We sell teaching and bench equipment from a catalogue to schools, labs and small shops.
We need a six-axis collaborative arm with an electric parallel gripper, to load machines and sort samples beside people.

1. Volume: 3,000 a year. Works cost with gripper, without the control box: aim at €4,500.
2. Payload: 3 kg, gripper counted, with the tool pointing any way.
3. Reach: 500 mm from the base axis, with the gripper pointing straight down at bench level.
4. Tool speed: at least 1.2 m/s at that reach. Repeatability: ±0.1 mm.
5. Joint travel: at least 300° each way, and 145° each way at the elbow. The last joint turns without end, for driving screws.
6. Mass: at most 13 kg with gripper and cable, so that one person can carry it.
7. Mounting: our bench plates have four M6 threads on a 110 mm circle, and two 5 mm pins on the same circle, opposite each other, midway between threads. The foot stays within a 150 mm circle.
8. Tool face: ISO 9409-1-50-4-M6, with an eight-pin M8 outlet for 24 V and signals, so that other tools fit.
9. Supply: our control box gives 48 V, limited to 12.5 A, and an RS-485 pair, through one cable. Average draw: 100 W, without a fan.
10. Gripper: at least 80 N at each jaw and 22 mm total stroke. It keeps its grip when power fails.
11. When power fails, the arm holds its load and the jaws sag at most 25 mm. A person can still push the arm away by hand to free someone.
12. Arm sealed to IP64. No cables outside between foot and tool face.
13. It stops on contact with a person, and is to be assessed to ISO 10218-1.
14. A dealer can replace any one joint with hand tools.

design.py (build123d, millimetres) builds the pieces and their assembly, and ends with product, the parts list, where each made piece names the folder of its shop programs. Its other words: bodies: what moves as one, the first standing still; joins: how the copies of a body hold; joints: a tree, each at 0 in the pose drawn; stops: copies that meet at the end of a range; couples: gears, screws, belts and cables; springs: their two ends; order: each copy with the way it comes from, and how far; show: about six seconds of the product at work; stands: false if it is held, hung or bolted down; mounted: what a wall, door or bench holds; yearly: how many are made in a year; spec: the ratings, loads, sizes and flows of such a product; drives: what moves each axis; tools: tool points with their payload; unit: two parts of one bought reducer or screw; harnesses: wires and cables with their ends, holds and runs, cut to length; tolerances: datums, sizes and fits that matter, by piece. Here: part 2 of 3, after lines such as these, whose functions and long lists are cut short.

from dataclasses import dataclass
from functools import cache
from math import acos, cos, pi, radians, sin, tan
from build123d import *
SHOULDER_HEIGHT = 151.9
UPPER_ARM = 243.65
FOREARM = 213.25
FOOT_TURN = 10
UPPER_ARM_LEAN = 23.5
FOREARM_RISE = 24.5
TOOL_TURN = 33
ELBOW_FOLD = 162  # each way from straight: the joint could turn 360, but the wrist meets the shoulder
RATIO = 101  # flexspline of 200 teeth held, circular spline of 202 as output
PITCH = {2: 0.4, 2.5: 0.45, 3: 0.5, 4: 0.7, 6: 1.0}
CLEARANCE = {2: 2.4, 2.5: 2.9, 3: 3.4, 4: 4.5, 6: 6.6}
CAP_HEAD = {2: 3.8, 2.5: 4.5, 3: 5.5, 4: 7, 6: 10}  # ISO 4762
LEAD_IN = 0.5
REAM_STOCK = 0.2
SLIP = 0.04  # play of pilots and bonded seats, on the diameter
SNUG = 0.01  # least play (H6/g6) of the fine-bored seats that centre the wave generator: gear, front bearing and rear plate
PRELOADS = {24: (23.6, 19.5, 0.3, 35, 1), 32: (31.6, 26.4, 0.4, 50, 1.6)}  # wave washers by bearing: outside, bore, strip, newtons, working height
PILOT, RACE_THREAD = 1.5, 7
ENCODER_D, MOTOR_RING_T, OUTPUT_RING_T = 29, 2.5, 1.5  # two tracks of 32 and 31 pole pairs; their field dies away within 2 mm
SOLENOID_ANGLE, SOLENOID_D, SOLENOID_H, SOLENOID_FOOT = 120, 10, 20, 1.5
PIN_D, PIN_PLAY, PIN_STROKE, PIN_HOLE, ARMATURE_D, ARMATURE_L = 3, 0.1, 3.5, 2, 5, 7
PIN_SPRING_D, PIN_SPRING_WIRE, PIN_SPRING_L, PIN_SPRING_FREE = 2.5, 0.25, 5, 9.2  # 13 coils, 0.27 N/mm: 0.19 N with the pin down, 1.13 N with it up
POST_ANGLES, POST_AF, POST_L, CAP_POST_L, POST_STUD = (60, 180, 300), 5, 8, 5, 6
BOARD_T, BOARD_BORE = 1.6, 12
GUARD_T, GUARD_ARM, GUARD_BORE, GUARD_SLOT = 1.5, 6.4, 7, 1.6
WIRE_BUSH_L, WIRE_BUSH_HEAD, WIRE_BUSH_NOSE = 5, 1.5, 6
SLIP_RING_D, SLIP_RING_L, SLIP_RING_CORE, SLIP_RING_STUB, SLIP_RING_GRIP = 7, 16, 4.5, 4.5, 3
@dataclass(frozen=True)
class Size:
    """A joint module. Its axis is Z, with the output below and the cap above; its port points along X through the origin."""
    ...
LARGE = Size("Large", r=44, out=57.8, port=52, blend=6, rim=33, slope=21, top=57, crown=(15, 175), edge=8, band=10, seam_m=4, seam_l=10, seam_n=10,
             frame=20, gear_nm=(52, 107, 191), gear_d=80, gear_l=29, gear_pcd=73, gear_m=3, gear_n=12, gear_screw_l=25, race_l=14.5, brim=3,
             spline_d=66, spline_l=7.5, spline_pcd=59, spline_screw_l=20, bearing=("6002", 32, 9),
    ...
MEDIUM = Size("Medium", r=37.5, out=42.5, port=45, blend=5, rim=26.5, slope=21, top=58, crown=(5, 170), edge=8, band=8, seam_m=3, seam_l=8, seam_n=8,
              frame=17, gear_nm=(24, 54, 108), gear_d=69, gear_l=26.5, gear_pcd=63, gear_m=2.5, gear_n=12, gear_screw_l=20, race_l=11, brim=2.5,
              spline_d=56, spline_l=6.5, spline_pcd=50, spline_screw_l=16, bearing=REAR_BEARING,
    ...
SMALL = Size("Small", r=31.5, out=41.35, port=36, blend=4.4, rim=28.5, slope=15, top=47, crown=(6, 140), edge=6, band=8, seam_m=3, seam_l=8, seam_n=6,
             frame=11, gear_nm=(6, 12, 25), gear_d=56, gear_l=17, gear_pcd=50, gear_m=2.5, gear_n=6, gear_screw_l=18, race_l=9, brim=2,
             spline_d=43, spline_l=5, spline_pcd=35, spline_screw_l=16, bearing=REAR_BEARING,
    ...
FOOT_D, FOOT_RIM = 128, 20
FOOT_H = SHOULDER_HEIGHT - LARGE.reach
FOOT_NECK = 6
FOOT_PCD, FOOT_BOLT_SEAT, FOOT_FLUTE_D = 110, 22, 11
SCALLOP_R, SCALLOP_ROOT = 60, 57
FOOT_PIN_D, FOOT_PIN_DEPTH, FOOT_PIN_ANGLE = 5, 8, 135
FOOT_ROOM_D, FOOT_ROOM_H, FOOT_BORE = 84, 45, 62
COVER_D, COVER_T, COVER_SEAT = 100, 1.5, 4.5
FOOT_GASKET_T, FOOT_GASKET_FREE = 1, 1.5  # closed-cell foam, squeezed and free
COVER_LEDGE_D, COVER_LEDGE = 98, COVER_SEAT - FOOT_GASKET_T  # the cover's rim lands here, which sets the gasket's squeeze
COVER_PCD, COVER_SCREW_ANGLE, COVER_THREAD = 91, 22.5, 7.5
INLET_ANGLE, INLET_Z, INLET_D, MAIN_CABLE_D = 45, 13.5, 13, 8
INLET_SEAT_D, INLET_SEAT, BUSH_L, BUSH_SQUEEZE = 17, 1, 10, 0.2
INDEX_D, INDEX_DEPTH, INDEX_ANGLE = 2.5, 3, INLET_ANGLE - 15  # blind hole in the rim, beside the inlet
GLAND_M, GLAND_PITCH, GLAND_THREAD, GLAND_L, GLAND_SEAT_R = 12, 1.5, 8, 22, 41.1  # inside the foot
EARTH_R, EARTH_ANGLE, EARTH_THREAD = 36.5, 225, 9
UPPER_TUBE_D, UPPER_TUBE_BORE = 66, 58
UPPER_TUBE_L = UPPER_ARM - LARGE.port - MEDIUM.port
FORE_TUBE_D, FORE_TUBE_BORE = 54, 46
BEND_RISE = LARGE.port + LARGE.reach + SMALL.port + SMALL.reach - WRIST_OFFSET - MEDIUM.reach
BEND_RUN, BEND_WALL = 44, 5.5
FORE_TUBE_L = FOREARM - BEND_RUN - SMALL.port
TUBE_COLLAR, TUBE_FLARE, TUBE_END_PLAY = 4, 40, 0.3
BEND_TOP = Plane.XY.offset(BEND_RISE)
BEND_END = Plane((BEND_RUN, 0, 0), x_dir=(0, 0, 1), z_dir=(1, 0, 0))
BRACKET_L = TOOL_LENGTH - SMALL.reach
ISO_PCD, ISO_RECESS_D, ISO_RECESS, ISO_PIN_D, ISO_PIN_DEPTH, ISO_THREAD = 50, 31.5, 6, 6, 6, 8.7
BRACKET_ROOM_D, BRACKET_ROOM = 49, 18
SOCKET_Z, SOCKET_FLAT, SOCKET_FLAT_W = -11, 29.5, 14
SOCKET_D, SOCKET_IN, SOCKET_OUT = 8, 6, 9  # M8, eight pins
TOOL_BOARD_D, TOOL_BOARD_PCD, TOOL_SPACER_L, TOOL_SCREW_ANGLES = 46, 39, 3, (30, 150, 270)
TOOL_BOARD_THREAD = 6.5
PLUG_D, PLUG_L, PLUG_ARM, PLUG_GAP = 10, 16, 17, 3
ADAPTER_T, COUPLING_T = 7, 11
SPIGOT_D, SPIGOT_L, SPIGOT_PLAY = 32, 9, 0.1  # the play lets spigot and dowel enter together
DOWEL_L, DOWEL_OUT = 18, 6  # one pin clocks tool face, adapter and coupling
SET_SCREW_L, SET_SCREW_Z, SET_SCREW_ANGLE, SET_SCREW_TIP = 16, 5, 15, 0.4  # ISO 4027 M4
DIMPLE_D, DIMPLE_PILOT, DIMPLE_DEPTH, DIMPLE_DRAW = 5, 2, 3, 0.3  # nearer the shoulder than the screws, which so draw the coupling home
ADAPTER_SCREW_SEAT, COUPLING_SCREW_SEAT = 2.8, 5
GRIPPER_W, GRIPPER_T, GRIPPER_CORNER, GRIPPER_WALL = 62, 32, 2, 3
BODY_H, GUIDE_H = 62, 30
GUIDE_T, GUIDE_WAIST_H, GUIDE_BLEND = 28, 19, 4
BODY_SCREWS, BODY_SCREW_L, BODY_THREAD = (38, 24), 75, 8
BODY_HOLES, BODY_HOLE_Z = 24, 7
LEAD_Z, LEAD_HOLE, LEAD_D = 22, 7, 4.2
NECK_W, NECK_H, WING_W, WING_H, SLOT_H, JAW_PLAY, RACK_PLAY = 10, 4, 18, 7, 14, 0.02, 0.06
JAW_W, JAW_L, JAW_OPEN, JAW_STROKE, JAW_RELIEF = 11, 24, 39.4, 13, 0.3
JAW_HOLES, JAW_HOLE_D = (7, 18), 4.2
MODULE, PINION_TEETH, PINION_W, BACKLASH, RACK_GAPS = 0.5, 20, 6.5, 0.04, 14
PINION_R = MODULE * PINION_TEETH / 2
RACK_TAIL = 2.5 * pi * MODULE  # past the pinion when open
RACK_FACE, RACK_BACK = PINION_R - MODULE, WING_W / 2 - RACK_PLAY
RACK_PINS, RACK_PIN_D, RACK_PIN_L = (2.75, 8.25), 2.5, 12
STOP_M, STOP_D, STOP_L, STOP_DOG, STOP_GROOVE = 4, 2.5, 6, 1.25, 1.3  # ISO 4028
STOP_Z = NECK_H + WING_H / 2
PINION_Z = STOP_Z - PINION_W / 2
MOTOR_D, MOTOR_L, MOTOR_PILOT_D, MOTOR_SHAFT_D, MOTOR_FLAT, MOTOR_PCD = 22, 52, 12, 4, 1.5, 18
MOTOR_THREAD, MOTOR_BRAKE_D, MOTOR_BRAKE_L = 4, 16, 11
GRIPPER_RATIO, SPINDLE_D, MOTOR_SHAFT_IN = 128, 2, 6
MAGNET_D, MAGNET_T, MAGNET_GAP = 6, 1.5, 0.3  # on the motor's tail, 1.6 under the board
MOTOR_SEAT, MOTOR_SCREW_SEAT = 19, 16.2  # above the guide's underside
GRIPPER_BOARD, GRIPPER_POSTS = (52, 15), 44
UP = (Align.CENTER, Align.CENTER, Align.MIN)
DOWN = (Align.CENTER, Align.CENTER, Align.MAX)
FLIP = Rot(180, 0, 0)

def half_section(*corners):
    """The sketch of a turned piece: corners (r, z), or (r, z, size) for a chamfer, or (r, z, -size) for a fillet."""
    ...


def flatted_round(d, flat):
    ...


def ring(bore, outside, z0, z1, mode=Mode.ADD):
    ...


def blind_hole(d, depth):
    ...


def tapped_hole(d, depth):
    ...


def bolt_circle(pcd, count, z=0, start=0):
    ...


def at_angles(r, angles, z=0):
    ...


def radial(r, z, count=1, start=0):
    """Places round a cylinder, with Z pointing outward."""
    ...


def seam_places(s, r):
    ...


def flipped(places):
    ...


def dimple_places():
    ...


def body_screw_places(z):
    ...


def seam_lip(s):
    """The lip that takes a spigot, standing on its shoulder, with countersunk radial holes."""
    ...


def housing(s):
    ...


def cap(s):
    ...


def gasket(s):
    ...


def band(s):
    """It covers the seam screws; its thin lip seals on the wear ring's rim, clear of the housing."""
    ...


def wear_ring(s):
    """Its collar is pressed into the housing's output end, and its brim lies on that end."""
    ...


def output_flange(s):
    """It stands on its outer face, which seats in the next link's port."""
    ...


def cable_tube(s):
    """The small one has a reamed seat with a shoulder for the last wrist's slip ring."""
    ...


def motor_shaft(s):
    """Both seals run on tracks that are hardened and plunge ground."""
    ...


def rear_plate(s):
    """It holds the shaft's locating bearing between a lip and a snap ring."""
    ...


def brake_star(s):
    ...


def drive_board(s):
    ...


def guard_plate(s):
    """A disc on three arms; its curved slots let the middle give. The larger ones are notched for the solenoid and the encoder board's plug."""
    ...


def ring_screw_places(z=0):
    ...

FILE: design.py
def dowel(d, length):
    with BuildPart() as part:
        Cylinder(d / 2, length, align=UP)
        chamfer(part.edges().filter_by(GeomType.CIRCLE), d / 10)
    return part.part


def washer(bore, outside, thickness):
    with BuildPart() as part:
        ring(bore, outside, 0, thickness)
    return part.part


# ---------------------------------------------------------------- Foot, tubes, bend and tool bracket
def foot_blank():
    with BuildPart() as part:
        revolve(half_section((COVER_D / 2, 0, LEAD_IN), (FOOT_D / 2, 0, LEAD_IN), (FOOT_D / 2, FOOT_RIM, -20), (LARGE.r, FOOT_H - FOOT_NECK, -20),
                             (LARGE.r, FOOT_H), (FOOT_BORE / 2, FOOT_H), (FOOT_BORE / 2, FOOT_ROOM_H, 1), (FOOT_ROOM_D / 2, FOOT_ROOM_H),
                             (FOOT_ROOM_D / 2, COVER_SEAT), (COVER_LEDGE_D / 2, COVER_SEAT), (COVER_LEDGE_D / 2, COVER_LEDGE),
                             (COVER_D / 2, COVER_LEDGE)), Axis.Z)
        with Locations((0, 0, FOOT_H)):
            add(seam_lip(LARGE))
    return part.part


def make_foot():
    with BuildPart() as part:
        add(foot_blank())
        with Locations(bolt_circle(2 * (SCALLOP_ROOT + SCALLOP_R), 4, FOOT_BOLT_SEAT)):
            Cylinder(SCALLOP_R, FOOT_H, align=UP, mode=Mode.SUBTRACT)
        with Locations(bolt_circle(FOOT_PCD, 4, FOOT_BOLT_SEAT)):
            Cylinder(FOOT_FLUTE_D / 2, FOOT_H, align=UP, mode=Mode.SUBTRACT)
            Hole(CLEARANCE[6] / 2)
        with Locations(flipped(bolt_circle(FOOT_PCD, 2, 0, FOOT_PIN_ANGLE))):
            blind_hole(FOOT_PIN_D, FOOT_PIN_DEPTH)
            blind_hole(FOOT_PIN_D - REAM_STOCK, FOOT_PIN_DEPTH + 1)
        with Locations(flipped(bolt_circle(COVER_PCD, 4, COVER_SEAT, COVER_SCREW_ANGLE))):
            tapped_hole(3, COVER_THREAD)
        with Locations(flipped(at_angles(EARTH_R, [EARTH_ANGLE], FOOT_ROOM_H))):
            tapped_hole(4, EARTH_THREAD)
        with Locations(radial(FOOT_D / 2, INLET_Z, start=INLET_ANGLE)):
            blind_hole(GLAND_M, (FOOT_D - FOOT_ROOM_D) / 2 + 2)  # M12 x 1.5
            blind_hole(INLET_D, INLET_SEAT + BUSH_L + 1)
            blind_hole(INLET_SEAT_D, INLET_SEAT)
        with Locations(radial(FOOT_D / 2, INLET_Z, start=INDEX_ANGLE)):
            blind_hole(INDEX_D, INDEX_DEPTH)
    return part.part


def make_foot_cover():
    with BuildPart() as part:
        Cylinder(COVER_D / 2 - 0.3, COVER_T, align=UP)
        with Locations(bolt_circle(COVER_PCD, 4, COVER_T, COVER_SCREW_ANGLE)):
            Hole(CLEARANCE[3] / 2)
    return part.part


def make_foot_gasket():
    with BuildPart() as part:
        ring(FOOT_ROOM_D, COVER_LEDGE_D - 0.4, 0, FOOT_GASKET_FREE)
        with Locations(bolt_circle(COVER_PCD, 4, FOOT_GASKET_FREE, COVER_SCREW_ANGLE)):
            Hole(CLEARANCE[3] / 2)
    return part.part


def make_cable_gland():
    with BuildPart() as part:
        with BuildSketch():
            RegularPolygon(7.5, 6, major_radius=False)
        extrude(amount=3.5)
        revolve(half_section((0, -GLAND_THREAD), (GLAND_M / 2, -GLAND_THREAD), (GLAND_M / 2, 5.5), (8.4, 5.5), (8.4, 16), (GLAND_M / 2, GLAND_L),
                             (0, GLAND_L)), Axis.Z)
        ring(0, MAIN_CABLE_D, -GLAND_THREAD, GLAND_L, Mode.SUBTRACT)
    return part.part


def make_cable_bush():
    with BuildPart() as part:
        revolve(half_section((MAIN_CABLE_D / 2, -BUSH_L), (INLET_D / 2 + BUSH_SQUEEZE, -BUSH_L, LEAD_IN), (INLET_D / 2 + BUSH_SQUEEZE, 0),
                             (INLET_SEAT_D / 2 - 0.3, 0), (INLET_SEAT_D / 2 - 0.3, 4, -2), (MAIN_CABLE_D / 2, 4)), Axis.Z)
    return part.part


def tube_end(s, d):
    """Corners of a tube's end, from the port's shoulder inward: spigot, band seat, collar and flare."""
    collar = s.band + TUBE_COLLAR
    return [(s.spigot_r - SLIP / 2, TUBE_END_PLAY, LEAD_IN), (s.spigot_r - SLIP / 2, s.lip), (s.lip_r, s.lip), (s.lip_r, s.band), (s.r, s.band),
            (s.r, collar, -3), (d / 2, collar + (s.r - d / 2) / tan(radians(TUBE_FLARE)), -8)]


def arm_tube(near, far, d, bore, length):
    far_end = [(r, length - z, *corner) for r, z, *corner in reversed(tube_end(far, d))]
    with BuildPart() as part:
        revolve(half_section((bore / 2, TUBE_END_PLAY, LEAD_IN), *tube_end(near, d), *far_end, (bore / 2, length - TUBE_END_PLAY, LEAD_IN)), Axis.Z)
        for s, end in ((near, Pos()), (far, Pos(0, 0, length) * FLIP)):
            with Locations([end * place for place in seam_places(s, s.spigot_r)]):
                blind_hole(s.seam_m, s.spigot_r - bore / 2 + 1)  # tapped through
    return part.part


def make_upper_arm_tube():
    return arm_tube(LARGE, MEDIUM, UPPER_TUBE_D, UPPER_TUBE_BORE, UPPER_TUBE_L)


def make_forearm_tube():
    return arm_tube(SMALL, SMALL, FORE_TUBE_D, FORE_TUBE_BORE, FORE_TUBE_L)


@cache
def bend_body(wall=0):
    """A quarter turn that narrows from the elbow's size to the wrist's."""
    steps = 6
    with BuildPart() as body:
        for k in range(steps + 1):
            turn, share = radians(90 * k / steps), k / steps
            centre = (BEND_RUN * (1 - cos(turn)), 0, BEND_RISE * (1 - sin(turn)))
            with BuildSketch(Plane(centre, x_dir=(cos(turn), 0, sin(turn)), z_dir=(sin(turn), 0, -cos(turn)))):
                Circle(MEDIUM.r + (SMALL.r - MEDIUM.r) * share ** 2 * (3 - 2 * share) - wall)
        loft()
    return body.part


def make_elbow_bend():
    with BuildPart() as part:
        add(bend_body())
        add(bend_body(BEND_WALL), mode=Mode.SUBTRACT)
        with Locations(BEND_TOP):
            add(seam_lip(MEDIUM))
        with Locations(BEND_END):
            add(seam_lip(SMALL))
    return part.part


def make_tool_bracket():
    face = -BRACKET_L
    with BuildPart() as part:
        revolve(half_section((0, face + ISO_RECESS), (ISO_RECESS_D / 2, face + ISO_RECESS), (ISO_RECESS_D / 2, face, LEAD_IN), (SMALL.r, face, LEAD_IN),
                             (SMALL.r, 0), (BRACKET_ROOM_D / 2, 0), (BRACKET_ROOM_D / 2, -BRACKET_ROOM), (0, -BRACKET_ROOM)), Axis.Z)
        add(seam_lip(SMALL))
        with Locations(flipped(bolt_circle(ISO_PCD, 4, face, 45))):
            tapped_hole(6, ISO_THREAD)
        with Locations(Pos(0, ISO_PCD / 2, face) * FLIP):
            blind_hole(ISO_PIN_D, ISO_PIN_DEPTH)
            blind_hole(ISO_PIN_D - REAM_STOCK, ISO_PIN_DEPTH + 1)
        with Locations(radial(SOCKET_FLAT, SOCKET_Z, start=90)):
            Box(SOCKET_FLAT_W, SMALL.r, 5, align=UP, mode=Mode.SUBTRACT)
            blind_hole(SOCKET_D, SOCKET_FLAT - BRACKET_ROOM_D / 2 + 1)  # M8 x 0.5
        with Locations(at_angles(TOOL_BOARD_PCD / 2, TOOL_SCREW_ANGLES, -BRACKET_ROOM)):
            tapped_hole(2.5, TOOL_BOARD_THREAD)
    return part.part


def make_tool_board():
    with BuildPart() as part:
        Cylinder(TOOL_BOARD_D / 2, BOARD_T, align=UP)
        with Locations(at_angles(TOOL_BOARD_PCD / 2, TOOL_SCREW_ANGLES, BOARD_T)):
            Hole(1.35)
    return part.part


def make_tool_socket():
    with BuildPart() as part:
        ring(0, SOCKET_D, -SOCKET_IN, SOCKET_OUT)
        with BuildSketch():
            RegularPolygon(5, 6, major_radius=False)
        extrude(amount=2)
    return part.part


def make_tool_plug():
    """An angled M8 plug; its lead leaves along -Y."""
    with BuildPart() as part:
        Cylinder(PLUG_D / 2, PLUG_L, align=UP)
        fillet(part.edges().sort_by(Axis.Z)[-1], 1)
        with Locations(Location((0, 0, PLUG_L - PLUG_D / 2), (90, 0, 0))):
            Cone(3.8, 3, PLUG_ARM, align=UP)
        ring(0, SOCKET_D, 0, SOCKET_OUT - PLUG_GAP, Mode.SUBTRACT)
    return part.part


# ---------------------------------------------------------------- Gripper
def make_adapter():
    pilot_r, spigot_r = (ISO_RECESS_D - SLIP) / 2, (SPIGOT_D - SPIGOT_PLAY) / 2
    with BuildPart() as part:
        revolve(half_section((0, -ADAPTER_T - SPIGOT_L), (spigot_r, -ADAPTER_T - SPIGOT_L, LEAD_IN), (spigot_r, -ADAPTER_T), (SMALL.r, -ADAPTER_T, LEAD_IN),
                             (SMALL.r, 0, LEAD_IN), (pilot_r, 0), (pilot_r, ISO_RECESS - 2, LEAD_IN), (0, ISO_RECESS - 2)), Axis.Z)
        with Locations(dimple_places()):
            blind_hole(DIMPLE_PILOT, DIMPLE_DEPTH)
            Cone(0, DIMPLE_D / 2, DIMPLE_D / 2, align=DOWN, mode=Mode.SUBTRACT)
        with Locations(flipped(bolt_circle(ISO_PCD, 4, -ADAPTER_T, 45))):
            Hole(CLEARANCE[6] / 2)
            blind_hole(CAP_HEAD[6] + 0.5, ADAPTER_T - ADAPTER_SCREW_SEAT)
        with Locations((0, ISO_PCD / 2)):
            Hole(ISO_PIN_D / 2)
    return part.part


def make_coupling():
    with BuildPart() as part:
        revolve(half_section((SPIGOT_D / 2, -COUPLING_T), (SMALL.r, -COUPLING_T, LEAD_IN), (SMALL.r, 0, LEAD_IN), (SPIGOT_D / 2, 0, LEAD_IN)), Axis.Z)
        with Locations(body_screw_places(0)):
            Hole(CLEARANCE[3] / 2)
            blind_hole(CAP_HEAD[3] + 0.5, COUPLING_SCREW_SEAT)
        with Locations(bolt_circle(GRIPPER_POSTS, 2)):
            Hole(3 / 2)  # M3
        with Locations(radial(SMALL.r, -SET_SCREW_Z, 4, SET_SCREW_ANGLE)):
            blind_hole(4, SMALL.r - SPIGOT_D / 2 + 1)  # M4
        with Locations((0, ISO_PCD / 2)):
            blind_hole(ISO_PIN_D, DOWEL_OUT + 0.5)
            blind_hole(ISO_PIN_D - REAM_STOCK, DOWEL_OUT + 1.5)
    return part.part


def make_gripper_body():
    """A length of hollow profile with four ribs, through which the screws pass from the coupling to the jaw guide."""
    with BuildPart() as part:
        with BuildSketch(mode=Mode.PRIVATE) as room:
            RectangleRounded(GRIPPER_W - 2 * GRIPPER_WALL, GRIPPER_T - 2 * GRIPPER_WALL, 3)
            with GridLocations(*BODY_SCREWS, 2, 2):
                RectangleRounded(7, 7.5, 2.5, mode=Mode.SUBTRACT)
        with BuildSketch():
            RectangleRounded(GRIPPER_W, GRIPPER_T, GRIPPER_CORNER)
            add(room.sketch, mode=Mode.SUBTRACT)
        extrude(amount=BODY_H)
        with Locations(body_screw_places(BODY_H)):
            Hole(CLEARANCE[3] / 2)
        with Locations(radial(GRIPPER_W / 2, BODY_H - LEAD_Z)):
            blind_hole(LEAD_HOLE, GRIPPER_WALL)
        with Locations(body_hole_places()):
            blind_hole(3, GRIPPER_WALL)  # M3, for a sensor bracket
    return part.part


def body_hole_places():
    return [Location((x, -GRIPPER_T / 2, BODY_H - BODY_HOLE_Z), (90, 0, 0)) for x in (-BODY_HOLES / 2, BODY_HOLES / 2)]


def make_jaw_guide():
    """The upright of its cross-shaped slot guides the jaws above and below the racks, which run in the wings."""
    with BuildPart() as part:
        with BuildSketch():
            RectangleRounded(GRIPPER_W, GRIPPER_T, GRIPPER_CORNER)
        extrude(amount=GUIDE_H)
        with BuildSketch(Plane.YZ):
            with GridLocations(GUIDE_T + GRIPPER_T, 0, 2, 1):
                RectangleRounded(GRIPPER_T, 2 * (GUIDE_WAIST_H + GUIDE_BLEND), GUIDE_BLEND)
        extrude(amount=GRIPPER_W, both=True, mode=Mode.SUBTRACT)
        Box(GRIPPER_W, NECK_W, SLOT_H, align=UP, mode=Mode.SUBTRACT)
        with Locations((0, 0, NECK_H)):
            Box(GRIPPER_W, WING_W, WING_H, align=UP, mode=Mode.SUBTRACT)
        with Locations((0, 0, GUIDE_H)):
            blind_hole(MOTOR_D + 1, GUIDE_H - MOTOR_SEAT)
            blind_hole(MOTOR_PILOT_D, GUIDE_H - NECK_H - 1)
        with Locations(flipped(bolt_circle(MOTOR_PCD, 2))):
            blind_hole(CLEARANCE[2], MOTOR_SEAT)
            blind_hole(CAP_HEAD[2] + 0.4, MOTOR_SCREW_SEAT)
        with Locations(body_screw_places(GUIDE_H)):
            tapped_hole(3, BODY_THREAD)
        with Locations(radial(GUIDE_T / 2, STOP_Z, 2, 90)):
            blind_hole(STOP_M, STOP_L)  # M4
    return part.part


def rack_pin_places(y):
    return [Location((JAW_OPEN / 2 + x, y, STOP_Z), (-90, 0, 0)) for x in RACK_PINS]


def jaw_hole_places():
    return [place for z in JAW_HOLES for place in radial(JAW_OPEN / 2 + JAW_W, -z)]


def make_jaw():
    """A finger with a groove each side: its own rack is pinned into one, the other rack passes the other; drawn open."""
    with BuildPart() as part:
        with BuildSketch(Plane.YZ.offset(JAW_OPEN / 2)):
            with Locations((0, -JAW_L)):
                Rectangle(NECK_W - 2 * JAW_PLAY, JAW_L + SLOT_H - JAW_RELIEF, align=(Align.CENTER, Align.MIN))
            for floor, side in ((RACK_FACE, Align.MIN), (JAW_RELIEF - RACK_FACE, Align.MAX)):
                with Locations((floor, STOP_Z)):
                    Rectangle(NECK_W, WING_H + 2 * JAW_RELIEF, align=(side, Align.CENTER), mode=Mode.SUBTRACT)
        extrude(amount=JAW_W)
        with Locations(jaw_hole_places()):
            Hole(JAW_HOLE_D / 2)
        with Locations(rack_pin_places(RACK_FACE)):
            Hole(RACK_PIN_D / 2)
    return part.part


def make_rack():
    """It runs in one wing of the slot"""
    pitch, flank = pi * MODULE, tan(radians(20))
    with BuildPart() as part:
        with BuildSketch(Plane.XY.offset(NECK_H + JAW_PLAY)):
            with Locations((-RACK_TAIL, RACK_FACE)):
                Rectangle(RACK_TAIL + JAW_OPEN / 2 + JAW_W, RACK_BACK - RACK_FACE, align=Align.MIN)
            with Locations([((k + 0.5) * pitch - RACK_TAIL, RACK_FACE) for k in range(RACK_GAPS)]):
                Trapezoid(pitch / 2 + BACKLASH + 2 * MODULE * flank, 2.25 * MODULE, 70, align=(Align.CENTER, Align.MIN), mode=Mode.SUBTRACT)
        extrude(amount=WING_H - 2 * JAW_PLAY)
        with BuildSketch(Plane.XZ.offset(-RACK_BACK)):  # the stop screw's groove
            with Locations((JAW_STROKE / 2, STOP_Z)):
                SlotCenterToCenter(JAW_STROKE - 0.2, STOP_D + 0.2)
        extrude(amount=STOP_GROOVE, mode=Mode.SUBTRACT)
        with Locations(rack_pin_places(RACK_BACK)):
            Hole(RACK_PIN_D / 2)
    return part.part


def shaft_flat(play=0):
    return flatted_round(MOTOR_SHAFT_D - play, MOTOR_FLAT - play / 2)


def make_pinion():
    base_r, root, tip = PINION_R * cos(radians(20)), PINION_R - 1.25 * MODULE, PINION_R + MODULE

    def flank(r):
        """A point on the side of a tooth gap."""
        involute = lambda at: tan(acos(base_r / at)) - acos(base_r / at)
        angle = (pi * MODULE / 2 + BACKLASH) / (2 * PINION_R) + involute(max(r, base_r)) - involute(PINION_R)
        return r * cos(angle), r * sin(angle)

    with BuildSketch() as gap:
        with BuildLine():
            Polyline((root, 0), flank(root), flank(base_r))
            Spline([flank(base_r + (tip + 0.1 - base_r) * k / 4) for k in range(5)])
            Line(flank(tip + 0.1), (tip + 0.2, 0))
            mirror(about=Plane.XZ)
        make_face()
    with BuildPart() as part:
        with BuildSketch():
            Circle(tip)
            with PolarLocations(0, PINION_TEETH, 180 / PINION_TEETH):
                add(gap.sketch, mode=Mode.SUBTRACT)
            add(shaft_flat(), mode=Mode.SUBTRACT)
        extrude(amount=PINION_W)
    return part.part


def make_gripper_motor():
    """The brake on its rear end shuts without power, and so keeps the grip."""
    with BuildPart() as part:
        Cylinder(MOTOR_D / 2, MOTOR_L, align=UP)
        Cylinder(MOTOR_BRAKE_D / 2, MOTOR_L + MOTOR_BRAKE_L, align=UP)
        Cylinder((MOTOR_PILOT_D - SLIP) / 2, 2, align=DOWN)
        ring(0, MOTOR_SHAFT_D + 0.1, -2, MOTOR_SHAFT_IN, Mode.SUBTRACT)
        ring(0, SPINDLE_D + 0.1, MOTOR_SHAFT_IN, MOTOR_L + MOTOR_BRAKE_L, Mode.SUBTRACT)
        with Locations(flipped(bolt_circle(MOTOR_PCD, 2))):
            blind_hole(2, MOTOR_THREAD)
    return part.part


def make_gripper_motor_shaft():
    with BuildPart() as part:
        extrude(shaft_flat(SLIP), PINION_W)
        ring(0, MOTOR_SHAFT_D - SLIP, PINION_W, MOTOR_SEAT - PINION_Z + MOTOR_SHAFT_IN - 0.1)
    return part.part


def make_gripper_encoder_magnet():
    """A two-pole disc that comes on the motor's spindle. The board's Hall encoder counts four steps a turn, 0.06 mm of a jaw's travel each."""
    under = MOTOR_L + MOTOR_BRAKE_L + MAGNET_GAP
    with BuildPart() as part:
        ring(0, SPINDLE_D, MOTOR_SHAFT_IN, under)
        ring(0, MAGNET_D, under, under + MAGNET_T)
    return part.part


def make_gripper_board():
    with BuildPart() as part:
        with BuildSketch():
            RectangleRounded(*GRIPPER_BOARD, 2)
            with Locations(bolt_circle(GRIPPER_POSTS, 2)):
                Circle(1.6, mode=Mode.SUBTRACT)
        extrude(amount=BOARD_T)
    return part.part


# ---------------------------------------------------------------- The modules' made pieces in their three sizes
def make_large_housing():
    return housing(LARGE)


def make_medium_housing():
    return housing(MEDIUM)


def make_small_housing():
    return housing(SMALL)


def make_large_cap():
    return cap(LARGE)


def make_medium_cap():
    return cap(MEDIUM)


def make_small_cap():
    return cap(SMALL)


def make_large_cap_gasket():
    return gasket(LARGE)


def make_medium_cap_gasket():
    return gasket(MEDIUM)


def make_small_cap_gasket():
    return gasket(SMALL)


def make_large_band():
    return band(LARGE)


def make_medium_band():
    return band(MEDIUM)


def make_small_band():
    return band(SMALL)


def make_large_wear_ring():
    return wear_ring(LARGE)


def make_medium_wear_ring():
    return wear_ring(MEDIUM)


def make_small_wear_ring():
    return wear_ring(SMALL)


def make_large_output_flange():
    return output_flange(LARGE)


def make_medium_output_flange():
    return output_flange(MEDIUM)


def make_small_output_flange():
    return output_flange(SMALL)


def make_large_cable_tube():
    return cable_tube(LARGE)


def make_medium_cable_tube():
    return cable_tube(MEDIUM)


def make_small_cable_tube():
    return cable_tube(SMALL)


def make_large_motor_shaft():
    return motor_shaft(LARGE)


def make_medium_motor_shaft():
    return motor_shaft(MEDIUM)


def make_small_motor_shaft():
    return motor_shaft(SMALL)


def make_large_rear_plate():
    return rear_plate(LARGE)


def make_medium_rear_plate():
    return rear_plate(MEDIUM)


def make_small_rear_plate():
    return rear_plate(SMALL)


def make_large_brake_star():
    return brake_star(LARGE)


def make_medium_brake_star():
    return brake_star(MEDIUM)


def make_small_brake_star():
    return brake_star(SMALL)


def make_large_drive_board():
    return drive_board(LARGE)


def make_medium_drive_board():
    return drive_board(MEDIUM)


def make_small_drive_board():
    return drive_board(SMALL)


def make_large_guard_plate():
    return guard_plate(LARGE)


def make_medium_guard_plate():
    return guard_plate(MEDIUM)


def make_small_guard_plate():
    return guard_plate(SMALL)


# ---------------------------------------------------------------- Where the links stand
@dataclass(frozen=True)
class Module:
    axis: str
    size: Size
    number: int  # from the foot
    index: int  # among those of its size
    housing: Location
    output: Location
    housing_body: str
    output_body: str

    seam = property(lambda m: m.output * Pos(0, 0, -m.size.reach))

    def own(self, piece):
        return f"{self.size.name} {piece}-{self.index}"

    def owns(self, piece, count):
        return copies(f"{self.size.name} {piece}", count, self.index)

    def one(self, piece):
        return f"{piece}-{self.number}"

    def gripping(self, piece):
        """The bush or grommet for this module's bus, which is thicker in the large ones."""
        return self.own(piece.lower()) if self.size is LARGE else f"{piece}-{THIN_BUS.index(self) + 1}"

    def some(self, piece, count):
        return copies(piece, count, self.number)


def copies(piece, count, batch=1):
    return [f"{piece}-{(batch - 1) * count + k + 1}" for k in range(count)]


def point(frame, x=0, y=0, z=0):
    return [round(v, 3) for v in (frame * Pos(x, y, z)).position]


def way(frame, x=0, y=0, z=0):
    return [round(v, 6) for v in ((frame * Pos(x, y, z)).position - frame.position).normalized()]


def port(frame, s):
    return frame * s.port_plane.location


def next_wrist(output):
    return output * Pos(0, 0, -SMALL.reach) * SMALL.port_plane.location.inverse()


FOOT = Rot(0, 0, FOOT_TURN)
BASE = Pos(0, 0, SHOULDER_HEIGHT) * Rot(0, 0, -90)
SHOULDER_OUT = port(BASE, LARGE) * Pos(0, 0, LARGE.reach)
SHOULDER = SHOULDER_OUT * Rot(0, 0, -UPPER_ARM_LEAN)
ELBOW = SHOULDER * Pos(UPPER_ARM, 0, 0) * Rot(0, 0, 180)
ELBOW_BENT = 90 + UPPER_ARM_LEAN - FOREARM_RISE
ELBOW_OUT = ELBOW * Rot(0, 0, ELBOW_BENT - 180)
BEND = ELBOW_OUT * Pos(0, 0, -MEDIUM.reach - BEND_RISE)
WRIST_1 = BEND * Pos(FOREARM, 0, 0) * Rot(0, 180, 0)
WRIST_1_OUT = WRIST_1 * Rot(0, 0, -FOREARM_RISE)
WRIST_2 = next_wrist(WRIST_1_OUT)
WRIST_2_OUT = WRIST_2 * Rot(0, 0, 90)
WRIST_3 = next_wrist(WRIST_2_OUT)
WRIST_3_OUT = WRIST_3 * Rot(0, 0, TOOL_TURN)
BRACKET = WRIST_3_OUT * Pos(0, 0, -SMALL.reach)
TOOL_BOARD = BRACKET * Pos(0, 0, TOOL_SPACER_L - BRACKET_ROOM)
SOCKET = BRACKET * radial(SOCKET_FLAT, SOCKET_Z, start=90)[0]
TOOL_FACE = BRACKET * Pos(0, 0, -BRACKET_L)
COUPLING = TOOL_FACE * Pos(0, 0, -ADAPTER_T)
BODY = COUPLING * Pos(0, 0, -COUPLING_T - BODY_H)
GUIDE = BODY * Pos(0, 0, -GUIDE_H)
CONTROL_BOARD = COUPLING * Pos(0, 0, -COUPLING_T - CAP_POST_L) * FLIP
LEAD_ENTRY = BODY * radial(GRIPPER_W / 2 - GRIPPER_WALL, BODY_H - LEAD_Z)[0]
INLET = FOOT * radial(FOOT_D / 2 - INLET_SEAT, INLET_Z, start=INLET_ANGLE)[0]
GLAND = FOOT * radial(GLAND_SEAT_R, INLET_Z, start=INLET_ANGLE)[0] * FLIP * Rot(0, 0, 90)
EARTH = FOOT * at_angles(EARTH_R, [EARTH_ANGLE], FOOT_ROOM_H)[0] * FLIP
FOOT_PLUGS = FOOT * Rot(0, 0, INLET_ANGLE) * Pos(0, -20, INLET_Z)

MODULES = [Module("base", LARGE, 1, 1, BASE, FOOT * Pos(0, 0, SHOULDER_HEIGHT), "shoulder link", "foot"),
           Module("shoulder", LARGE, 2, 2, SHOULDER, SHOULDER_OUT, "upper arm", "shoulder link"),
           Module("elbow", MEDIUM, 3, 1, ELBOW, ELBOW_OUT, "upper arm", "forearm"),
           Module("wrist 1", SMALL, 4, 1, WRIST_1, WRIST_1_OUT, "forearm", "wrist 1 link"),
           Module("wrist 2", SMALL, 5, 2, WRIST_2, WRIST_2_OUT, "wrist 1 link", "wrist 2 link"),
           Module("wrist 3", SMALL, 6, 3, WRIST_3, WRIST_3_OUT, "wrist 2 link", "tool")]
base, shoulder, elbow, wrist_1, wrist_2, wrist_3 = MODULES
THICK_BUS, THIN_BUS = [base, shoulder], [elbow, wrist_1, wrist_2]
TWISTING = THICK_BUS + THIN_BUS  # the last axis has a slip ring

# each size's seams with the body that carries them: first the joints' outputs, then the tubes' ends
SEAMS = {s: [(m.seam, m.output_body) for m in MODULES if m.size is s] for s in (LARGE, MEDIUM, SMALL)}
SEAMS[LARGE] += [(port(SHOULDER, LARGE), "upper arm")]
SEAMS[MEDIUM] += [(port(ELBOW, MEDIUM), "upper arm")]
SEAMS[SMALL] += [(BEND * BEND_END.location, "forearm"), (port(WRIST_1, SMALL), "forearm")]


def placed(frames, places, piece):
    return [frame * place * piece for frame in frames for place in places]


def in_modules(side, size, piece, places):
    """Copies in all modules of a size, or in all six; places(s) gives heights on the axis or locations."""
    return [getattr(m, side) * (place if isinstance(place, Location) else Pos(0, 0, place)) * piece
            for m in MODULES if size in (None, m.size) for place in places(m.size)]


def housed(piece, size=None, places=lambda s: [0]):
    return in_modules("housing", size, piece, places)


def on_output(piece, size=None, places=lambda s: [0]):
    return in_modules("output", size, piece, places)


def on_seams(piece, s, places=(Pos(),)):
    return placed([frame for frame, _ in SEAMS[s]], places, piece)


# ---------------------------------------------------------------- Pieces, bodies, joints and order
def made(name, material, finish, **more):
    return {name: {"folder": name.lower().replace(" ", "_"), "material": material, "finish": finish, **more}}


def bought(name, material, finish, grams, **more):
    return {"bought": name, "material": material, "finish": finish, "grams": grams, **more}


def threads(places, d, depth, male=False, start=0, pitch=None):
    return [{"male": male, "d": d, "pitch": pitch or PITCH[d], "from": point(place, z=-start), "to": point(place, z=-depth)} for place in places]


def post_entry(length, d=3, flats=POST_AF, stud=POST_STUD):
    return bought(f"male-female hexagon standoff M{d} x {length} + {stud}, {flats} across flats, steel", "steel", "nickel",
                  round((0.12 * length + 0.3) * (flats / POST_AF) ** 2, 1),
                  threads=threads([Pos()], d, stud, male=True) + threads([Pos(0, 0, length)], d, length - 0.7))


def centring_fits(s):
    """The seats of gear, front bearing and rear plate, and the plate's pilot."""
    seats = [{"at": [0, 0, round(z, 1)], "size": "H6"} for z in (s.z_web - 1, s.z_seat + 1, s.z_plate - 1)]
    pilot = [{"at": [(s.motor_d - SNUG) / 2, 0, -1], "size": "h6"}]
    return {f"{s.name} housing": {"features": seats}, f"{s.name} rear plate": {"features": pilot}}


def sized_pieces(s, motor_nm, grams):
    """Gears and brake springs are made to the arm maker's order, the gears slimmer than stock ones; motors are stock laminations, stacked to length.

    grams: outer race, inner race, circular spline, flexspline, wave generator, stator, winding, rotor.
    """
    torques = "{} N m, {} N m repeated peak, {} N m momentary".format(*s.gear_nm)
    gear = f"strain wave reducer, hat type {s.frame} with crossed roller bearing, {RATIO} to 1, {torques}"
    motor = f"frameless torque motor {s.motor_d} x {s.stack}, bore {s.rotor_bore}, 48 V, {motor_nm} N m"
    n = s.name
    return {
        **made(f"{n} housing", "aluminium A356", GREY),  # the foundry treats it to T6; the gear's screws go in 2.5 diameters
        **made(f"{n} cap", "PP", "#9dbdd1 plastic"),
        **made(f"{n} cap gasket", "foam", "black rubber"),
        **made(f"{n} band", "rubber NBR", "black rubber"),
        **made(f"{n} wear ring", "PTFE", "white plastic"),
        **made(f"{n} output flange", "aluminium 7075-T6", "aluminium"),
        **made(f"{n} cable tube", "stainless steel 304", "stainless steel"),
        **made(f"{n} motor shaft", "steel C45", "steel"),
        **made(f"{n} rear plate", "aluminium 6061-T6", "aluminium"),
        **made(f"{n} brake star", "steel C45", "blackened steel"),
        **made(f"{n} drive board", "FR4", "green"),
        **made(f"{n} guard plate", "aluminium 5052-H32", "aluminium"),
        f"{n} outer race": bought(gear, "bearing steel", "bright steel", grams[0]),
        f"{n} inner race": bought(gear, "bearing steel", "bright steel", grams[1],
                                  threads=threads(flipped(bolt_circle(s.spline_pcd, s.seam_n, s.spline_l - s.out)), s.gear_m, RACE_THREAD)),
        f"{n} race seal": bought(gear, "rubber NBR", "black rubber", 1),
        f"{n} circular spline": bought(gear, "ductile iron", "grey steel", grams[2]),
        f"{n} flexspline": bought(gear, "alloy steel", "bright steel", grams[3]),
        f"{n} wave generator": bought(gear, "bearing steel", "bright steel", grams[4]),
        f"{n} stator": bought(motor, "laminated silicon steel", "steel", grams[5]),
        f"{n} winding": bought(motor, "copper, potted", "copper", grams[6]),
        f"{n} rotor": bought(motor, "steel ring with neodymium magnets", "nickel", grams[7]),
        f"{n} front bearing inner": {"bought": f"BEARING {s.bearing[0]}"},
        f"{n} front bearing outer": {"bought": f"BEARING {s.bearing[0]}"},
        f"{n} preload washer": bought("wave spring washer {} x {} x {}, {} N".format(*PRELOADS[s.bearing[1]]), "spring steel", "steel",
                                      0.7 if s is LARGE else 0.3, flexible=True),
        f"{n} brake spring": bought("nested wave spring washer 21 x 15.3, {} turns of {}, {} N".format(*s.brake_spring), "spring steel", "steel",
                                    round(1.3 * s.brake_spring[0] * s.brake_spring[1], 1)),
        f"{n} gear screw": {"bought": f"ISO4762 M{s.gear_m}x{s.gear_screw_l}"},
        f"{n} output screw": {"bought": f"ISO4762 M{s.gear_m}x{s.spline_screw_l}"},
        f"{n} seam screw": bought(f"countersunk screw DIN 965 M{s.seam_m} x {s.seam_l}, hexalobular, pre-coated", "steel", "zinc steel", 0.05 * s.seam_m ** 2,
                                  threads=threads([Pos()], s.seam_m, s.seam_l, male=True, start=2)),
    }


def guard_grommet(m):
    return m.gripping("Guard grommet") if m in TWISTING else "Slip ring grommet-1"


def module_bodies(m):
    s = m.size
    housing_side = [*map(m.own, ("housing", "cap", "cap gasket", "outer race", "race seal", "flexspline", "stator", "winding", "front bearing outer",
                                 "preload washer", "rear plate", "drive board", "guard plate", "wear ring")),
                    *map(m.one, ("Motor seal", "Rear bearing outer", "Snap ring", "Solenoid", "Pin spring", "Encoder board")), guard_grommet(m),
                    *m.owns("gear screw", s.gear_n), *m.some("Plate screw", 3), *m.some("Solenoid screw", 2), *m.some("Board post", 6),
                    *m.some("Cap post", 3), *m.some("Cap screw", 3), *m.some("Encoder post", 2), *m.some("Encoder screw", 2),
                    *m.some("Encoder nut", 2), *m.some("Cap washer", 3)]
    output_side = [*map(m.own, ("inner race", "circular spline", "output flange", "cable tube")),
                   *map(m.one, ("Nose seal", "Output encoder shim", "Output encoder ring", "Ring screw")), *m.owns("output screw", s.seam_n),
                   *([m.gripping("Wire bush")] if m in TWISTING else [])]
    rotor_side = [*map(m.own, ("motor shaft", "rotor", "wave generator", "front bearing inner", "brake spring")),
                  *map(m.one, ("Rear bearing inner", "Friction ring", "Friction washer", "Brake shim", "Circlip", "Motor encoder shim",
                               "Motor encoder ring"))]
    return [(m.housing_body, housing_side), (m.output_body, output_side), (f"{m.axis} rotor", rotor_side),
            (f"{m.axis} brake star", [m.own("brake star")]), (f"{m.axis} brake pin", [m.one("Brake pin")])]


def all_bodies():
    lists = [("foot", ["Foot-1", "Foot cover-1", "Foot gasket-1", "Cable bush-1", "Cable gland-1", "Earth screw-1", "Earth washer-1",
                       *copies("Cover screw", 4)]),
             ("upper arm", ["Upper arm tube-1"]),
             ("forearm", ["Elbow bend-1", "Forearm tube-1"]),
             ("wrist 2 link", ["Slip ring core-1"]),
             ("tool", ["Tool bracket-1", "Tool board-1", "Tool socket-1", "Tool plug-1", "Slip ring case-1", "Adapter-1", "Adapter dowel-1", "Coupling-1",
                       "Gripper body-1", "Jaw guide-1", "Gripper motor-1", "Gripper board-1", "Lead grommet-1", *copies("Tool board spacer", 3),
                       *copies("Tool board screw", 3), *copies("Adapter screw", 4), *copies("Set screw", 4), *copies("Coupling screw", 4),
                       *copies("Motor screw", 2), *copies("Stop screw", 2), *copies("Gripper post", 2), *copies("Gripper board screw", 2)]),
             ("pinion", ["Pinion-1", "Gripper motor shaft-1"]),
             ("grip rotor", ["Gripper encoder magnet-1"]),
             *[(jaw, [f"Jaw-{k}", f"Rack-{k}", *copies("Rack pin", 2, k)]) for jaw, k, _ in JAWS]]
    lists += [entry for m in MODULES for entry in module_bodies(m)]
    lists += [(body, [f"{s.name} band-{k}", *copies(f"{s.name} seam screw", s.seam_n, k)]) for s in SEAMS for k, (_, body) in enumerate(SEAMS[s], 1)]
    bodies = {}
    for body, names in lists:
        bodies.setdefault(body, []).extend(names)
    return bodies


def module_joins(m):
    case, shaft, flange, tube = map(m.own, ("housing", "motor shaft", "output flange", "cable tube"))
    return [[m.own("stator"), case, "glue"], [m.one("Motor seal"), case, "press"], [m.one("Friction ring"), shaft, "glue"],
            [m.own("rotor"), shaft, "glue"], [m.own("wave generator"), shaft, "press"], [m.own("front bearing inner"), shaft, "press"],
            [m.one("Rear bearing inner"), shaft, "press"], [m.one("Rear bearing outer"), m.own("rear plate"), "press"],
            [m.one("Circlip"), shaft, "snap"], [m.one("Motor encoder ring"), shaft, "glue"], [tube, flange, "press"], [m.one("Nose seal"), flange, "press"],
            [m.one("Snap ring"), m.own("rear plate"), "snap"], [m.own("wear ring"), case, "press"],
            *([[m.gripping("Wire bush"), tube, "press"]] if m in TWISTING else [])]


def carried(m):
    """Base and shoulder ride on their own outputs; the other modules turn theirs."""
    return m in (base, shoulder)


def module_joints(m):
    axis = {"at": point(m.housing), "axis": way(m.housing, z=1)}
    on, moves = (m.output_body, m.housing_body) if carried(m) else (m.housing_body, m.output_body)
    travel = {} if m is wrist_3 else {"range": [-ELBOW_FOLD - ELBOW_BENT, ELBOW_FOLD - ELBOW_BENT] if m is elbow else [-360, 360]}
    return [{"name": m.axis, "type": "hinge", "on": on, "moves": moves, **axis, **travel},
            {"name": f"{m.axis} rotor", "type": "hinge", "on": m.housing_body, "moves": f"{m.axis} rotor", **axis},
            {"name": f"{m.axis} brake slip", "type": "hinge", "on": f"{m.axis} rotor", "moves": f"{m.axis} brake star", **axis,
             "holds_by": [m.one("Friction washer"), m.own("brake star")]},
            {"name": f"{m.axis} brake", "type": "slide", "on": m.housing_body, "moves": f"{m.axis} brake pin",
             "at": point(m.housing * m.size.solenoid), "axis": way(m.housing, z=-1), "range": [0, PIN_STROKE]}]


def put(names, direction=None, travel=30):
    step = {"put": [names] if isinstance(names, str) else list(names)}
    return {**step, "from": direction, "travel": travel} if direction else step


def group(name, steps, direction, travel):
    return [{"group": name, "steps": steps}, put(f"@{name}", direction, travel)]


def module_steps(m):
    """A joint is built and tried as a module: motor from the rear, gear from the front, then brake, encoders and boards."""
    s, rear, front = m.size, way(m.housing, z=1), way(m.housing, z=-1)
    posts = m.some("Board post", 6)
    brake = (m.one("Friction ring"), m.own("brake star"), m.one("Friction washer"), m.own("brake spring"), m.one("Brake shim"), m.one("Circlip"))
    return [put(m.own("housing")),
            put(m.one("Motor seal"), front, 50),
            put(m.own("preload washer"), rear, 90),
            put(map(m.own, ("stator", "winding")), rear, 90),
            *group(f"{m.axis} shaft", [put(m.own("motor shaft")), put(m.own("rotor"), rear, 60),
                                       put(map(m.own, ("front bearing outer", "front bearing inner")), front, 60)], rear, 130),
            *group(f"{m.axis} rear plate", [put(m.own("rear plate")), put(map(m.one, ("Rear bearing inner", "Rear bearing outer")), front),
                                            put(m.one("Snap ring"), front)], rear, 60),  # pressed on by the inner ring, the shaft's nose on an anvil
            put(m.some("Plate screw", 3), rear, 60),
            put(map(m.own, ("flexspline", "outer race", "inner race", "race seal", "circular spline", "wave generator")), front, 50),
            put(m.owns("gear screw", s.gear_n), front, 50),
            put(m.own("wear ring"), front),
            *group(f"{m.axis} output", [put(m.own("output flange")), put(m.own("cable tube"), rear), put(m.one("Nose seal"), rear, 120)], front, 130),
            put(m.owns("output screw", s.seam_n), front),
            *[put(name, rear, 70) for name in (*brake, m.one("Motor encoder shim"), m.one("Motor encoder ring"))],
            put(map(m.one, ("Solenoid", "Brake pin", "Pin spring")), rear, 50),
            put(m.some("Solenoid screw", 2), rear, 50),
            put(posts[:3], rear, 50),
            *group(f"{m.axis} board", [put(m.own("drive board")), put(m.some("Encoder post", 2), rear), put(m.some("Encoder nut", 2), front)], rear, 50),
            put(m.one("Output encoder shim"), rear),
            put(m.one("Output encoder ring"), rear),
            put(m.one("Ring screw"), way(m.housing * ring_screw_places()[0], z=1), 5),
            put(m.one("Encoder board"), rear),
            put(m.some("Encoder screw", 2), rear),
            put(posts[3:], rear, 50),
            put(m.gripping("Wire bush"), front) if m in TWISTING else put(["Slip ring case-1", "Slip ring core-1"], rear),
            *group(f"{m.axis} guard", [put(m.own("guard plate")), put(guard_grommet(m), rear)], rear, 30),
            put(m.some("Cap post", 3), rear)]


def seam_steps(s, index):
    frame = SEAMS[s][index - 1][0]
    return [put(name, way(frame * place, z=1), 15) for name, place in zip(copies(f"{s.name} seam screw", s.seam_n, index), seam_places(s, s.lip_r))]


def band_step(s, index):
    # a closed ring, parked on the neighbour before the seam is shut and slid over the screws after
    return {"put": [f"{s.name} band-{index}"], "in_place": "opened"}


def all_steps():
    up, down = way(BRACKET, z=1), way(BRACKET, z=-1)
    along_upper_arm, along_forearm = way(SHOULDER, x=1), way(BEND, x=1)
    bracket = [put("Tool bracket-1"), put(copies("Tool board spacer", 3), up), put("Tool board-1", up), put(copies("Tool board screw", 3), up, 40),
               put("Tool socket-1", way(SOCKET, z=1))]
    motor = [put(["Gripper motor-1", "Gripper motor shaft-1", "Gripper encoder magnet-1"]), put("Pinion-1", down)]
    lid = [put("Coupling-1"), put(copies("Gripper post", 2), down), put("Gripper board-1", down), put(copies("Gripper board screw", 2), down)]
    jaws = [step for jaw, k, side in JAWS
            for step in group(jaw, [put(f"Jaw-{k}"), put(f"Rack-{k}", way(GUIDE, y=side)), put(copies("Rack pin", 2, k), way(GUIDE, y=side))],
                              way(GUIDE, x=side), 50)]
    gripper = [put("Jaw guide-1"), *jaws,
               put("Stop screw-1", way(GUIDE, y=1)), put("Stop screw-2", way(GUIDE, y=-1)), *group("gripper drive", motor, up, 40),
               put(copies("Motor screw", 2), down, 50), put("Gripper body-1", up, 60),
               put("Lead grommet-1", way(GUIDE, x=1)), *group("gripper lid", lid, up, 30), put(copies("Coupling screw", 4), up)]

    def fit(m, direction):
        return group(f"{m.axis} module", module_steps(m), direction, 30)

    def close(s, index):
        return [*seam_steps(s, index), band_step(s, index)]

    return [put("Foot-1"), put("Cable bush-1", way(INLET, z=1)), put("Cable gland-1", way(GLAND, z=1), 12),
            *fit(base, [0, 0, 1]), *close(LARGE, 1),
            put("Earth washer-1", [0, 0, -1], 50), put("Earth screw-1", [0, 0, -1], 60),
            put("Foot gasket-1", [0, 0, -1]), put("Foot cover-1", [0, 0, -1]), put(copies("Cover screw", 4), [0, 0, -1]),
            *fit(shoulder, way(SHOULDER, z=1)), *close(LARGE, 2),
            put("Upper arm tube-1", along_upper_arm), *close(LARGE, 3),
            *fit(elbow, along_upper_arm), *close(MEDIUM, 2),
            put("Elbow bend-1", way(ELBOW, z=-1)), *close(MEDIUM, 1),
            put("Forearm tube-1", along_forearm), *close(SMALL, 4),
            *fit(wrist_1, along_forearm), *close(SMALL, 5),
            *fit(wrist_2, way(WRIST_1, z=-1)), *close(SMALL, 1),
            *fit(wrist_3, way(WRIST_2, z=-1)), *close(SMALL, 2),
            *group("tool bracket", bracket, down, 30), *close(SMALL, 3),
            *[put(names, way(m.housing, z=1), 45) for m in MODULES
              for names in (m.own("cap gasket"), m.own("cap"), m.some("Cap washer", 3), m.some("Cap screw", 3))],
            *group("adapter", [put("Adapter-1"), put("Adapter dowel-1", up)], down, 20), put(copies("Adapter screw", 4), down),
            *group("gripper", gripper, down, 30),
            *[put(name, way(COUPLING * place, z=1)) for name, place in zip(copies("Set screw", 4), radial(0, 0, 4, SET_SCREW_ANGLE))],
            put("Tool plug-1", way(SOCKET, z=1))]


GREY = "#5c5d5f paint"
BRIGHT = "anodised aluminium"
SOLENOID = (f"tubular pull solenoid, 48 V for 50 ms to pull in, 2 W at 12 V to hold, {SOLENOID_D} x {SOLENOID_H}, stroke {PIN_STROKE}, "
            f"with flange and return spring of {PIN_SPRING_FREE} free length")
SLIP_RING = f"capsule slip ring {SLIP_RING_D} x {SLIP_RING_L}, 4 ways, 1 A"
GRIPPER_MOTOR = f"planetary gear motor 22 mm, 24 V, {GRIPPER_RATIO} to 1, 50 rpm, 1 N m at 0.33 A, with spring-applied holding brake and encoder magnet"
ENCODER_RING = f"absolute magnetic encoder ring {ENCODER_D}, axial, nonius tracks of 32 and 31 pole pairs"
JAWS = (("right jaw", 1, 1), ("left jaw", 2, -1))  # body, copy, side
JAW_RATE = pi * PINION_R / 180  # mm a degree of the pinion


# ---------------------------------------------------------------- Wiring but for the gripper's lead
BUS_NETS = ("+48V", "GND", "A", "B")
SUPPLY_AMPS, TOOL_AMPS = 12.5, 0.35
ARM_CONTACTS, WRIST_CONTACTS = 5, 3  # 3 A contacts a pole in the bus plugs, up to the elbow and beyond it; each has a fine wire of its own, to bear the twist
FUSED_NETS = ("+48V_FUSED>+48V", *BUS_NETS[1:])
PHASES = "UUVVWW"
MOTOR_LEADS = {LARGE: ("AWG22 PTFE", 2.4), MEDIUM: ("AWG22 PTFE", 1.6), SMALL: ("AWG26 PTFE", 0.8)}  # and the amps in each
BRAKE_NETS = ("+48V", "BRAKE")
LINK_NETS = ("+5V", "GND", "SCK", "MISO", "MOSI", "CS")
GRIPPER_MOTOR_NETS = ("M1", "M2", "+24V", "BRAKE")
COLOURS = ("red", "black", "white", "blue", "yellow", "green")
TOOL_COLOURS = ("white", "brown", "green", "yellow", "grey", "pink", "blue", "red")  # DIN 47100
LEAD_LENGTHS = {LARGE: (60, 25, 25, 42), MEDIUM: (60, 23, 22, 36), SMALL: (55, 22, 20, 34)}  # motor, brake, encoder, bus to the axis
TWIST_SLACK = {LARGE: 10, MEDIUM: 5, SMALL: 5}  # between grommet and bush
TAPE_REACH = 45  # from a tube's end
SPLICE_Z = 58
FOOT_PLUG = {"by": "Mini-Fit 2x2", "amps": 13, "mm2": 1.5}  # with the high-current (Plus HCS) contacts


def socket(m, ref, **more):
    return {"board": m.own("drive board"), "ref": ref, **more}


def leads(copy, frame, at, out, pitch):
    return {"on": copy, "by": "lead", "at": point(frame, *at), "out": way(frame, *out), "row": way(frame, x=1), "pitch": pitch}


def wires(nets, size, amps, colours=COLOURS):
    return [[net, f"a.{pin}", f"b.{pin}", f"{size} {colour}", amps] for pin, (net, colour) in enumerate(zip(nets, colours), 1)]


def bus_pins(contacts, nets=BUS_NETS):
    """Plus along one row of the plug and minus along the other, then the data pair."""
    return [*nets[:2] * contacts, *nets[2:]]


def bus_amps(m):
    """What enters a module while it and all beyond it work at rated torque and full speed."""
    return min(sum(other.size.amps for other in MODULES[m.number - 1:]) + TOOL_AMPS, SUPPLY_AMPS)


def bus_wires(fed, nets=BUS_NETS):
    contacts, power = (WRIST_CONTACTS, "AWG26") if fed.size is SMALL else (ARM_CONTACTS, "AWG24")
    pins, colours = bus_pins(contacts, nets), bus_pins(contacts, COLOURS)
    return (wires(pins, f"{power} flex PTFE", round(bus_amps(fed) / contacts, 2), colours)[:-2]
            + wires(pins, "AWG26 flex PTFE", 0.05, colours)[-2:])


def harness(name, after, a, b, length, points, cores):
    return {"name": name, "after": after, "ends": {"a": a, "b": b}, "runs": [["a", length, *points, "b"]], "wires": cores}


def through(frame, *places):
    return [point(frame, *place) for place in places]


def over_guard(m, index=0):
    """From a socket to the mouth of the hollow axis."""
    s, (x, y, _) = m.size, m.size.sockets[index]
    return through(m.housing, (x, y, s.z_guard + 7), (x / 2, y / 2, s.z_guard + 10))


def port_way(m):
    """From socket J2 down the wire shaft and out of the port."""
    s, (x, y, _) = m.size, m.size.sockets[1]
    shaft = s.room_r - 2.7
    return through(m.housing, (x, y, s.z_guard + 6), (shaft - 4, y / 3, s.z_guard + 6), (shaft, 0, s.z_board + 3),
                   (shaft, 0, s.z_plate + 5), (s.port - 3, 0, 0))


def taped(tube, frame, x, bore):
    return {"by": "tape", "on": tube, "at": point(frame, x, 0, 1.5 - bore / 2), "along": way(frame, x=1)}


def module_harnesses(m):
    s, at, board = m.size, m.housing, f"@{m.axis} board"
    motor_l, brake_l, encoder_l, _ = LEAD_LENGTHS[s]
    lead_z, notch_y, over = s.z_stack + s.stack + s.winding / 2, 2.8 - s.room_r, s.z_guard + 5
    return [harness(f"{m.axis} motor", board, leads(m.own("winding"), at, (0, 1.8 - s.motor_d / 2, lead_z), (0, -1, 0), 1.15),
                    socket(m, "J3", fitted_in_place=True), motor_l, through(at, (0, notch_y, s.z_plate + 1), (0, notch_y, s.z_board), (-1, notch_y + 2, over)),
                    wires(PHASES, *MOTOR_LEADS[s], [COLOURS["UVW".index(phase)] for phase in PHASES])),
            harness(f"{m.axis} brake", board, leads(m.one("Solenoid"), at * s.solenoid, (0, 0, SOLENOID_H), (0, 0, 1), 1), socket(m, "J4"),
                    brake_l, through(at * s.solenoid, (0, 6, SOLENOID_H + 5)), wires(BRAKE_NETS, "AWG28 PTFE", 0.14)),
            harness(f"{m.axis} encoder", f"@{m.axis} guard", {"board": m.one("Encoder board"), "ref": "J1"}, socket(m, "J5"),
                    encoder_l, through(at, (*s.sockets[4][:2], over + 1)), wires(LINK_NETS, "AWG30 PTFE", 0.02))]


def pigtail(m, far_end, far_run, cores, **holds):
    """A joint's own length of the bus, finished and tried with its module: from J1 down the hollow axis to a plug that passes the next joint's wire way.

    Between grommet and bush the fine-stranded wires lie loose, and take all the twist; beyond the bush they are twisted in pairs and lie still.
    """
    s, grip = m.size, WIRE_BUSH_NOSE - 1.5
    top = s.z_guard + GUARD_T / 2
    return {"name": f"bus through {m.axis}", "after": f"@{m.axis} guard", "ends": {"a": socket(m, "J1", fitted_in_place=True, keyed="label"), "b": far_end},
            "holds": {"grommet": {"by": guard_grommet(m), "at": point(m.housing, z=top), "along": way(m.housing, z=-1)},
                      "bush": {"by": m.gripping("Wire bush"), "at": point(m.seam, z=-grip), "along": way(m.seam, z=-1)}, **holds},
            "runs": [["a", LEAD_LENGTHS[s][3], *over_guard(m), "grommet", round(top + s.reach + grip + TWIST_SLACK[s]), "bush"],
                     {"via": ["bush", *far_run, "b"], "cover": "twisted"}],
            "wires": cores}


def base_pigtail():
    """In the foot each pole's fine wires are welded to one thick tail for the main cable's plug."""
    plug = {**FOOT_PLUG, "mates": "main cable.plug", "at": point(FOOT_PLUGS), "out": way(FOOT_PLUGS, x=1), "after": "@base module"}
    fine = [[net, start, f"{'splice' if net in BUS_NETS[:2] else 'b'}.{BUS_NETS.index(net) + 1}", size, amps] for net, start, _, size, amps in bus_wires(base)]
    tails = [[net, f"splice.{pin}", f"b.{pin}", f"AWG16 flex PTFE {colour}", SUPPLY_AMPS] for pin, net, colour in zip((1, 2), BUS_NETS, COLOURS)]
    entry = pigtail(base, plug, [22, "splice", 85, *through(FOOT_PLUGS, (14, 13, 26), (27, 3, 10))], fine + tails)
    entry["ends"]["splice"] = {"by": "splice", "at": point(FOOT, z=SPLICE_Z), "along": [0, 0, -1]}
    return entry


def bus_harnesses():
    def plugged(m, step):
        return socket(m, "J2", after=f"@{step.axis} module")

    round_bend = through(BEND, (0.3 * BEND_RUN, 0, 0.3 * BEND_RISE), (BEND_RUN, 0, -10))
    upper_arm = {"name": "bus in upper arm", "after": "Upper arm tube-1", "ends": {"a": socket(shoulder, "J2"), "b": plugged(elbow, elbow)},
                 "holds": {"low": taped("Upper arm tube-1", SHOULDER, LARGE.port + TAPE_REACH, UPPER_TUBE_BORE),
                           "high": taped("Upper arm tube-1", SHOULDER, LARGE.port + UPPER_TUBE_L - TAPE_REACH, UPPER_TUBE_BORE)},
                 "runs": [{"via": ["a", 135, *port_way(shoulder), "low", 60, "high", 140, *reversed(port_way(elbow)), "b"], "cover": "twisted"}],
                 "wires": bus_wires(elbow)}
    return [base_pigtail(),
            pigtail(shoulder, plugged(base, shoulder), [76, *reversed(port_way(base)[:-1])], bus_wires(shoulder)),
            upper_arm,
            pigtail(elbow, plugged(wrist_1, wrist_1), [145, *round_bend, "tape", 142, *reversed(port_way(wrist_1))], bus_wires(wrist_1, FUSED_NETS),
                    tape={**taped("Forearm tube-1", BEND, BEND_RUN + FORE_TUBE_L / 2, FORE_TUBE_BORE), "after": "Forearm tube-1"}),
            *[pigtail(m, plugged(other, other), [64, *reversed(port_way(other)[:-1])], bus_wires(other))
              for m, other in ((wrist_1, wrist_2), (wrist_2, wrist_3))],
            harness("bus to slip ring", "@wrist 3 guard", socket(wrist_3, "J6"),
                    leads("Slip ring core-1", WRIST_3, (0, 0, SMALL.z_tube + SLIP_RING_STUB), (0, 0, 1), 1),
                    35, over_guard(wrist_3, 5), wires(FUSED_NETS, "AWG28 PTFE", 0.35)),
            harness("bus to tool", "Slip ring case-1", leads("Slip ring case-1", WRIST_3_OUT, (0, 0, SMALL.z_tube - SLIP_RING_L), (0, 0, -1), 1),
                    {"board": "Tool board-1", "ref": "J1", "fitted_in_place": True},
                    140, through(BRACKET, (0, 0, 2), (-5, 4, -4), (-10, 13, -4), (2, 16, -3), (9, 5, -4), (1, 0, -9)), wires(BUS_NETS, "AWG28 PTFE", 0.35))]
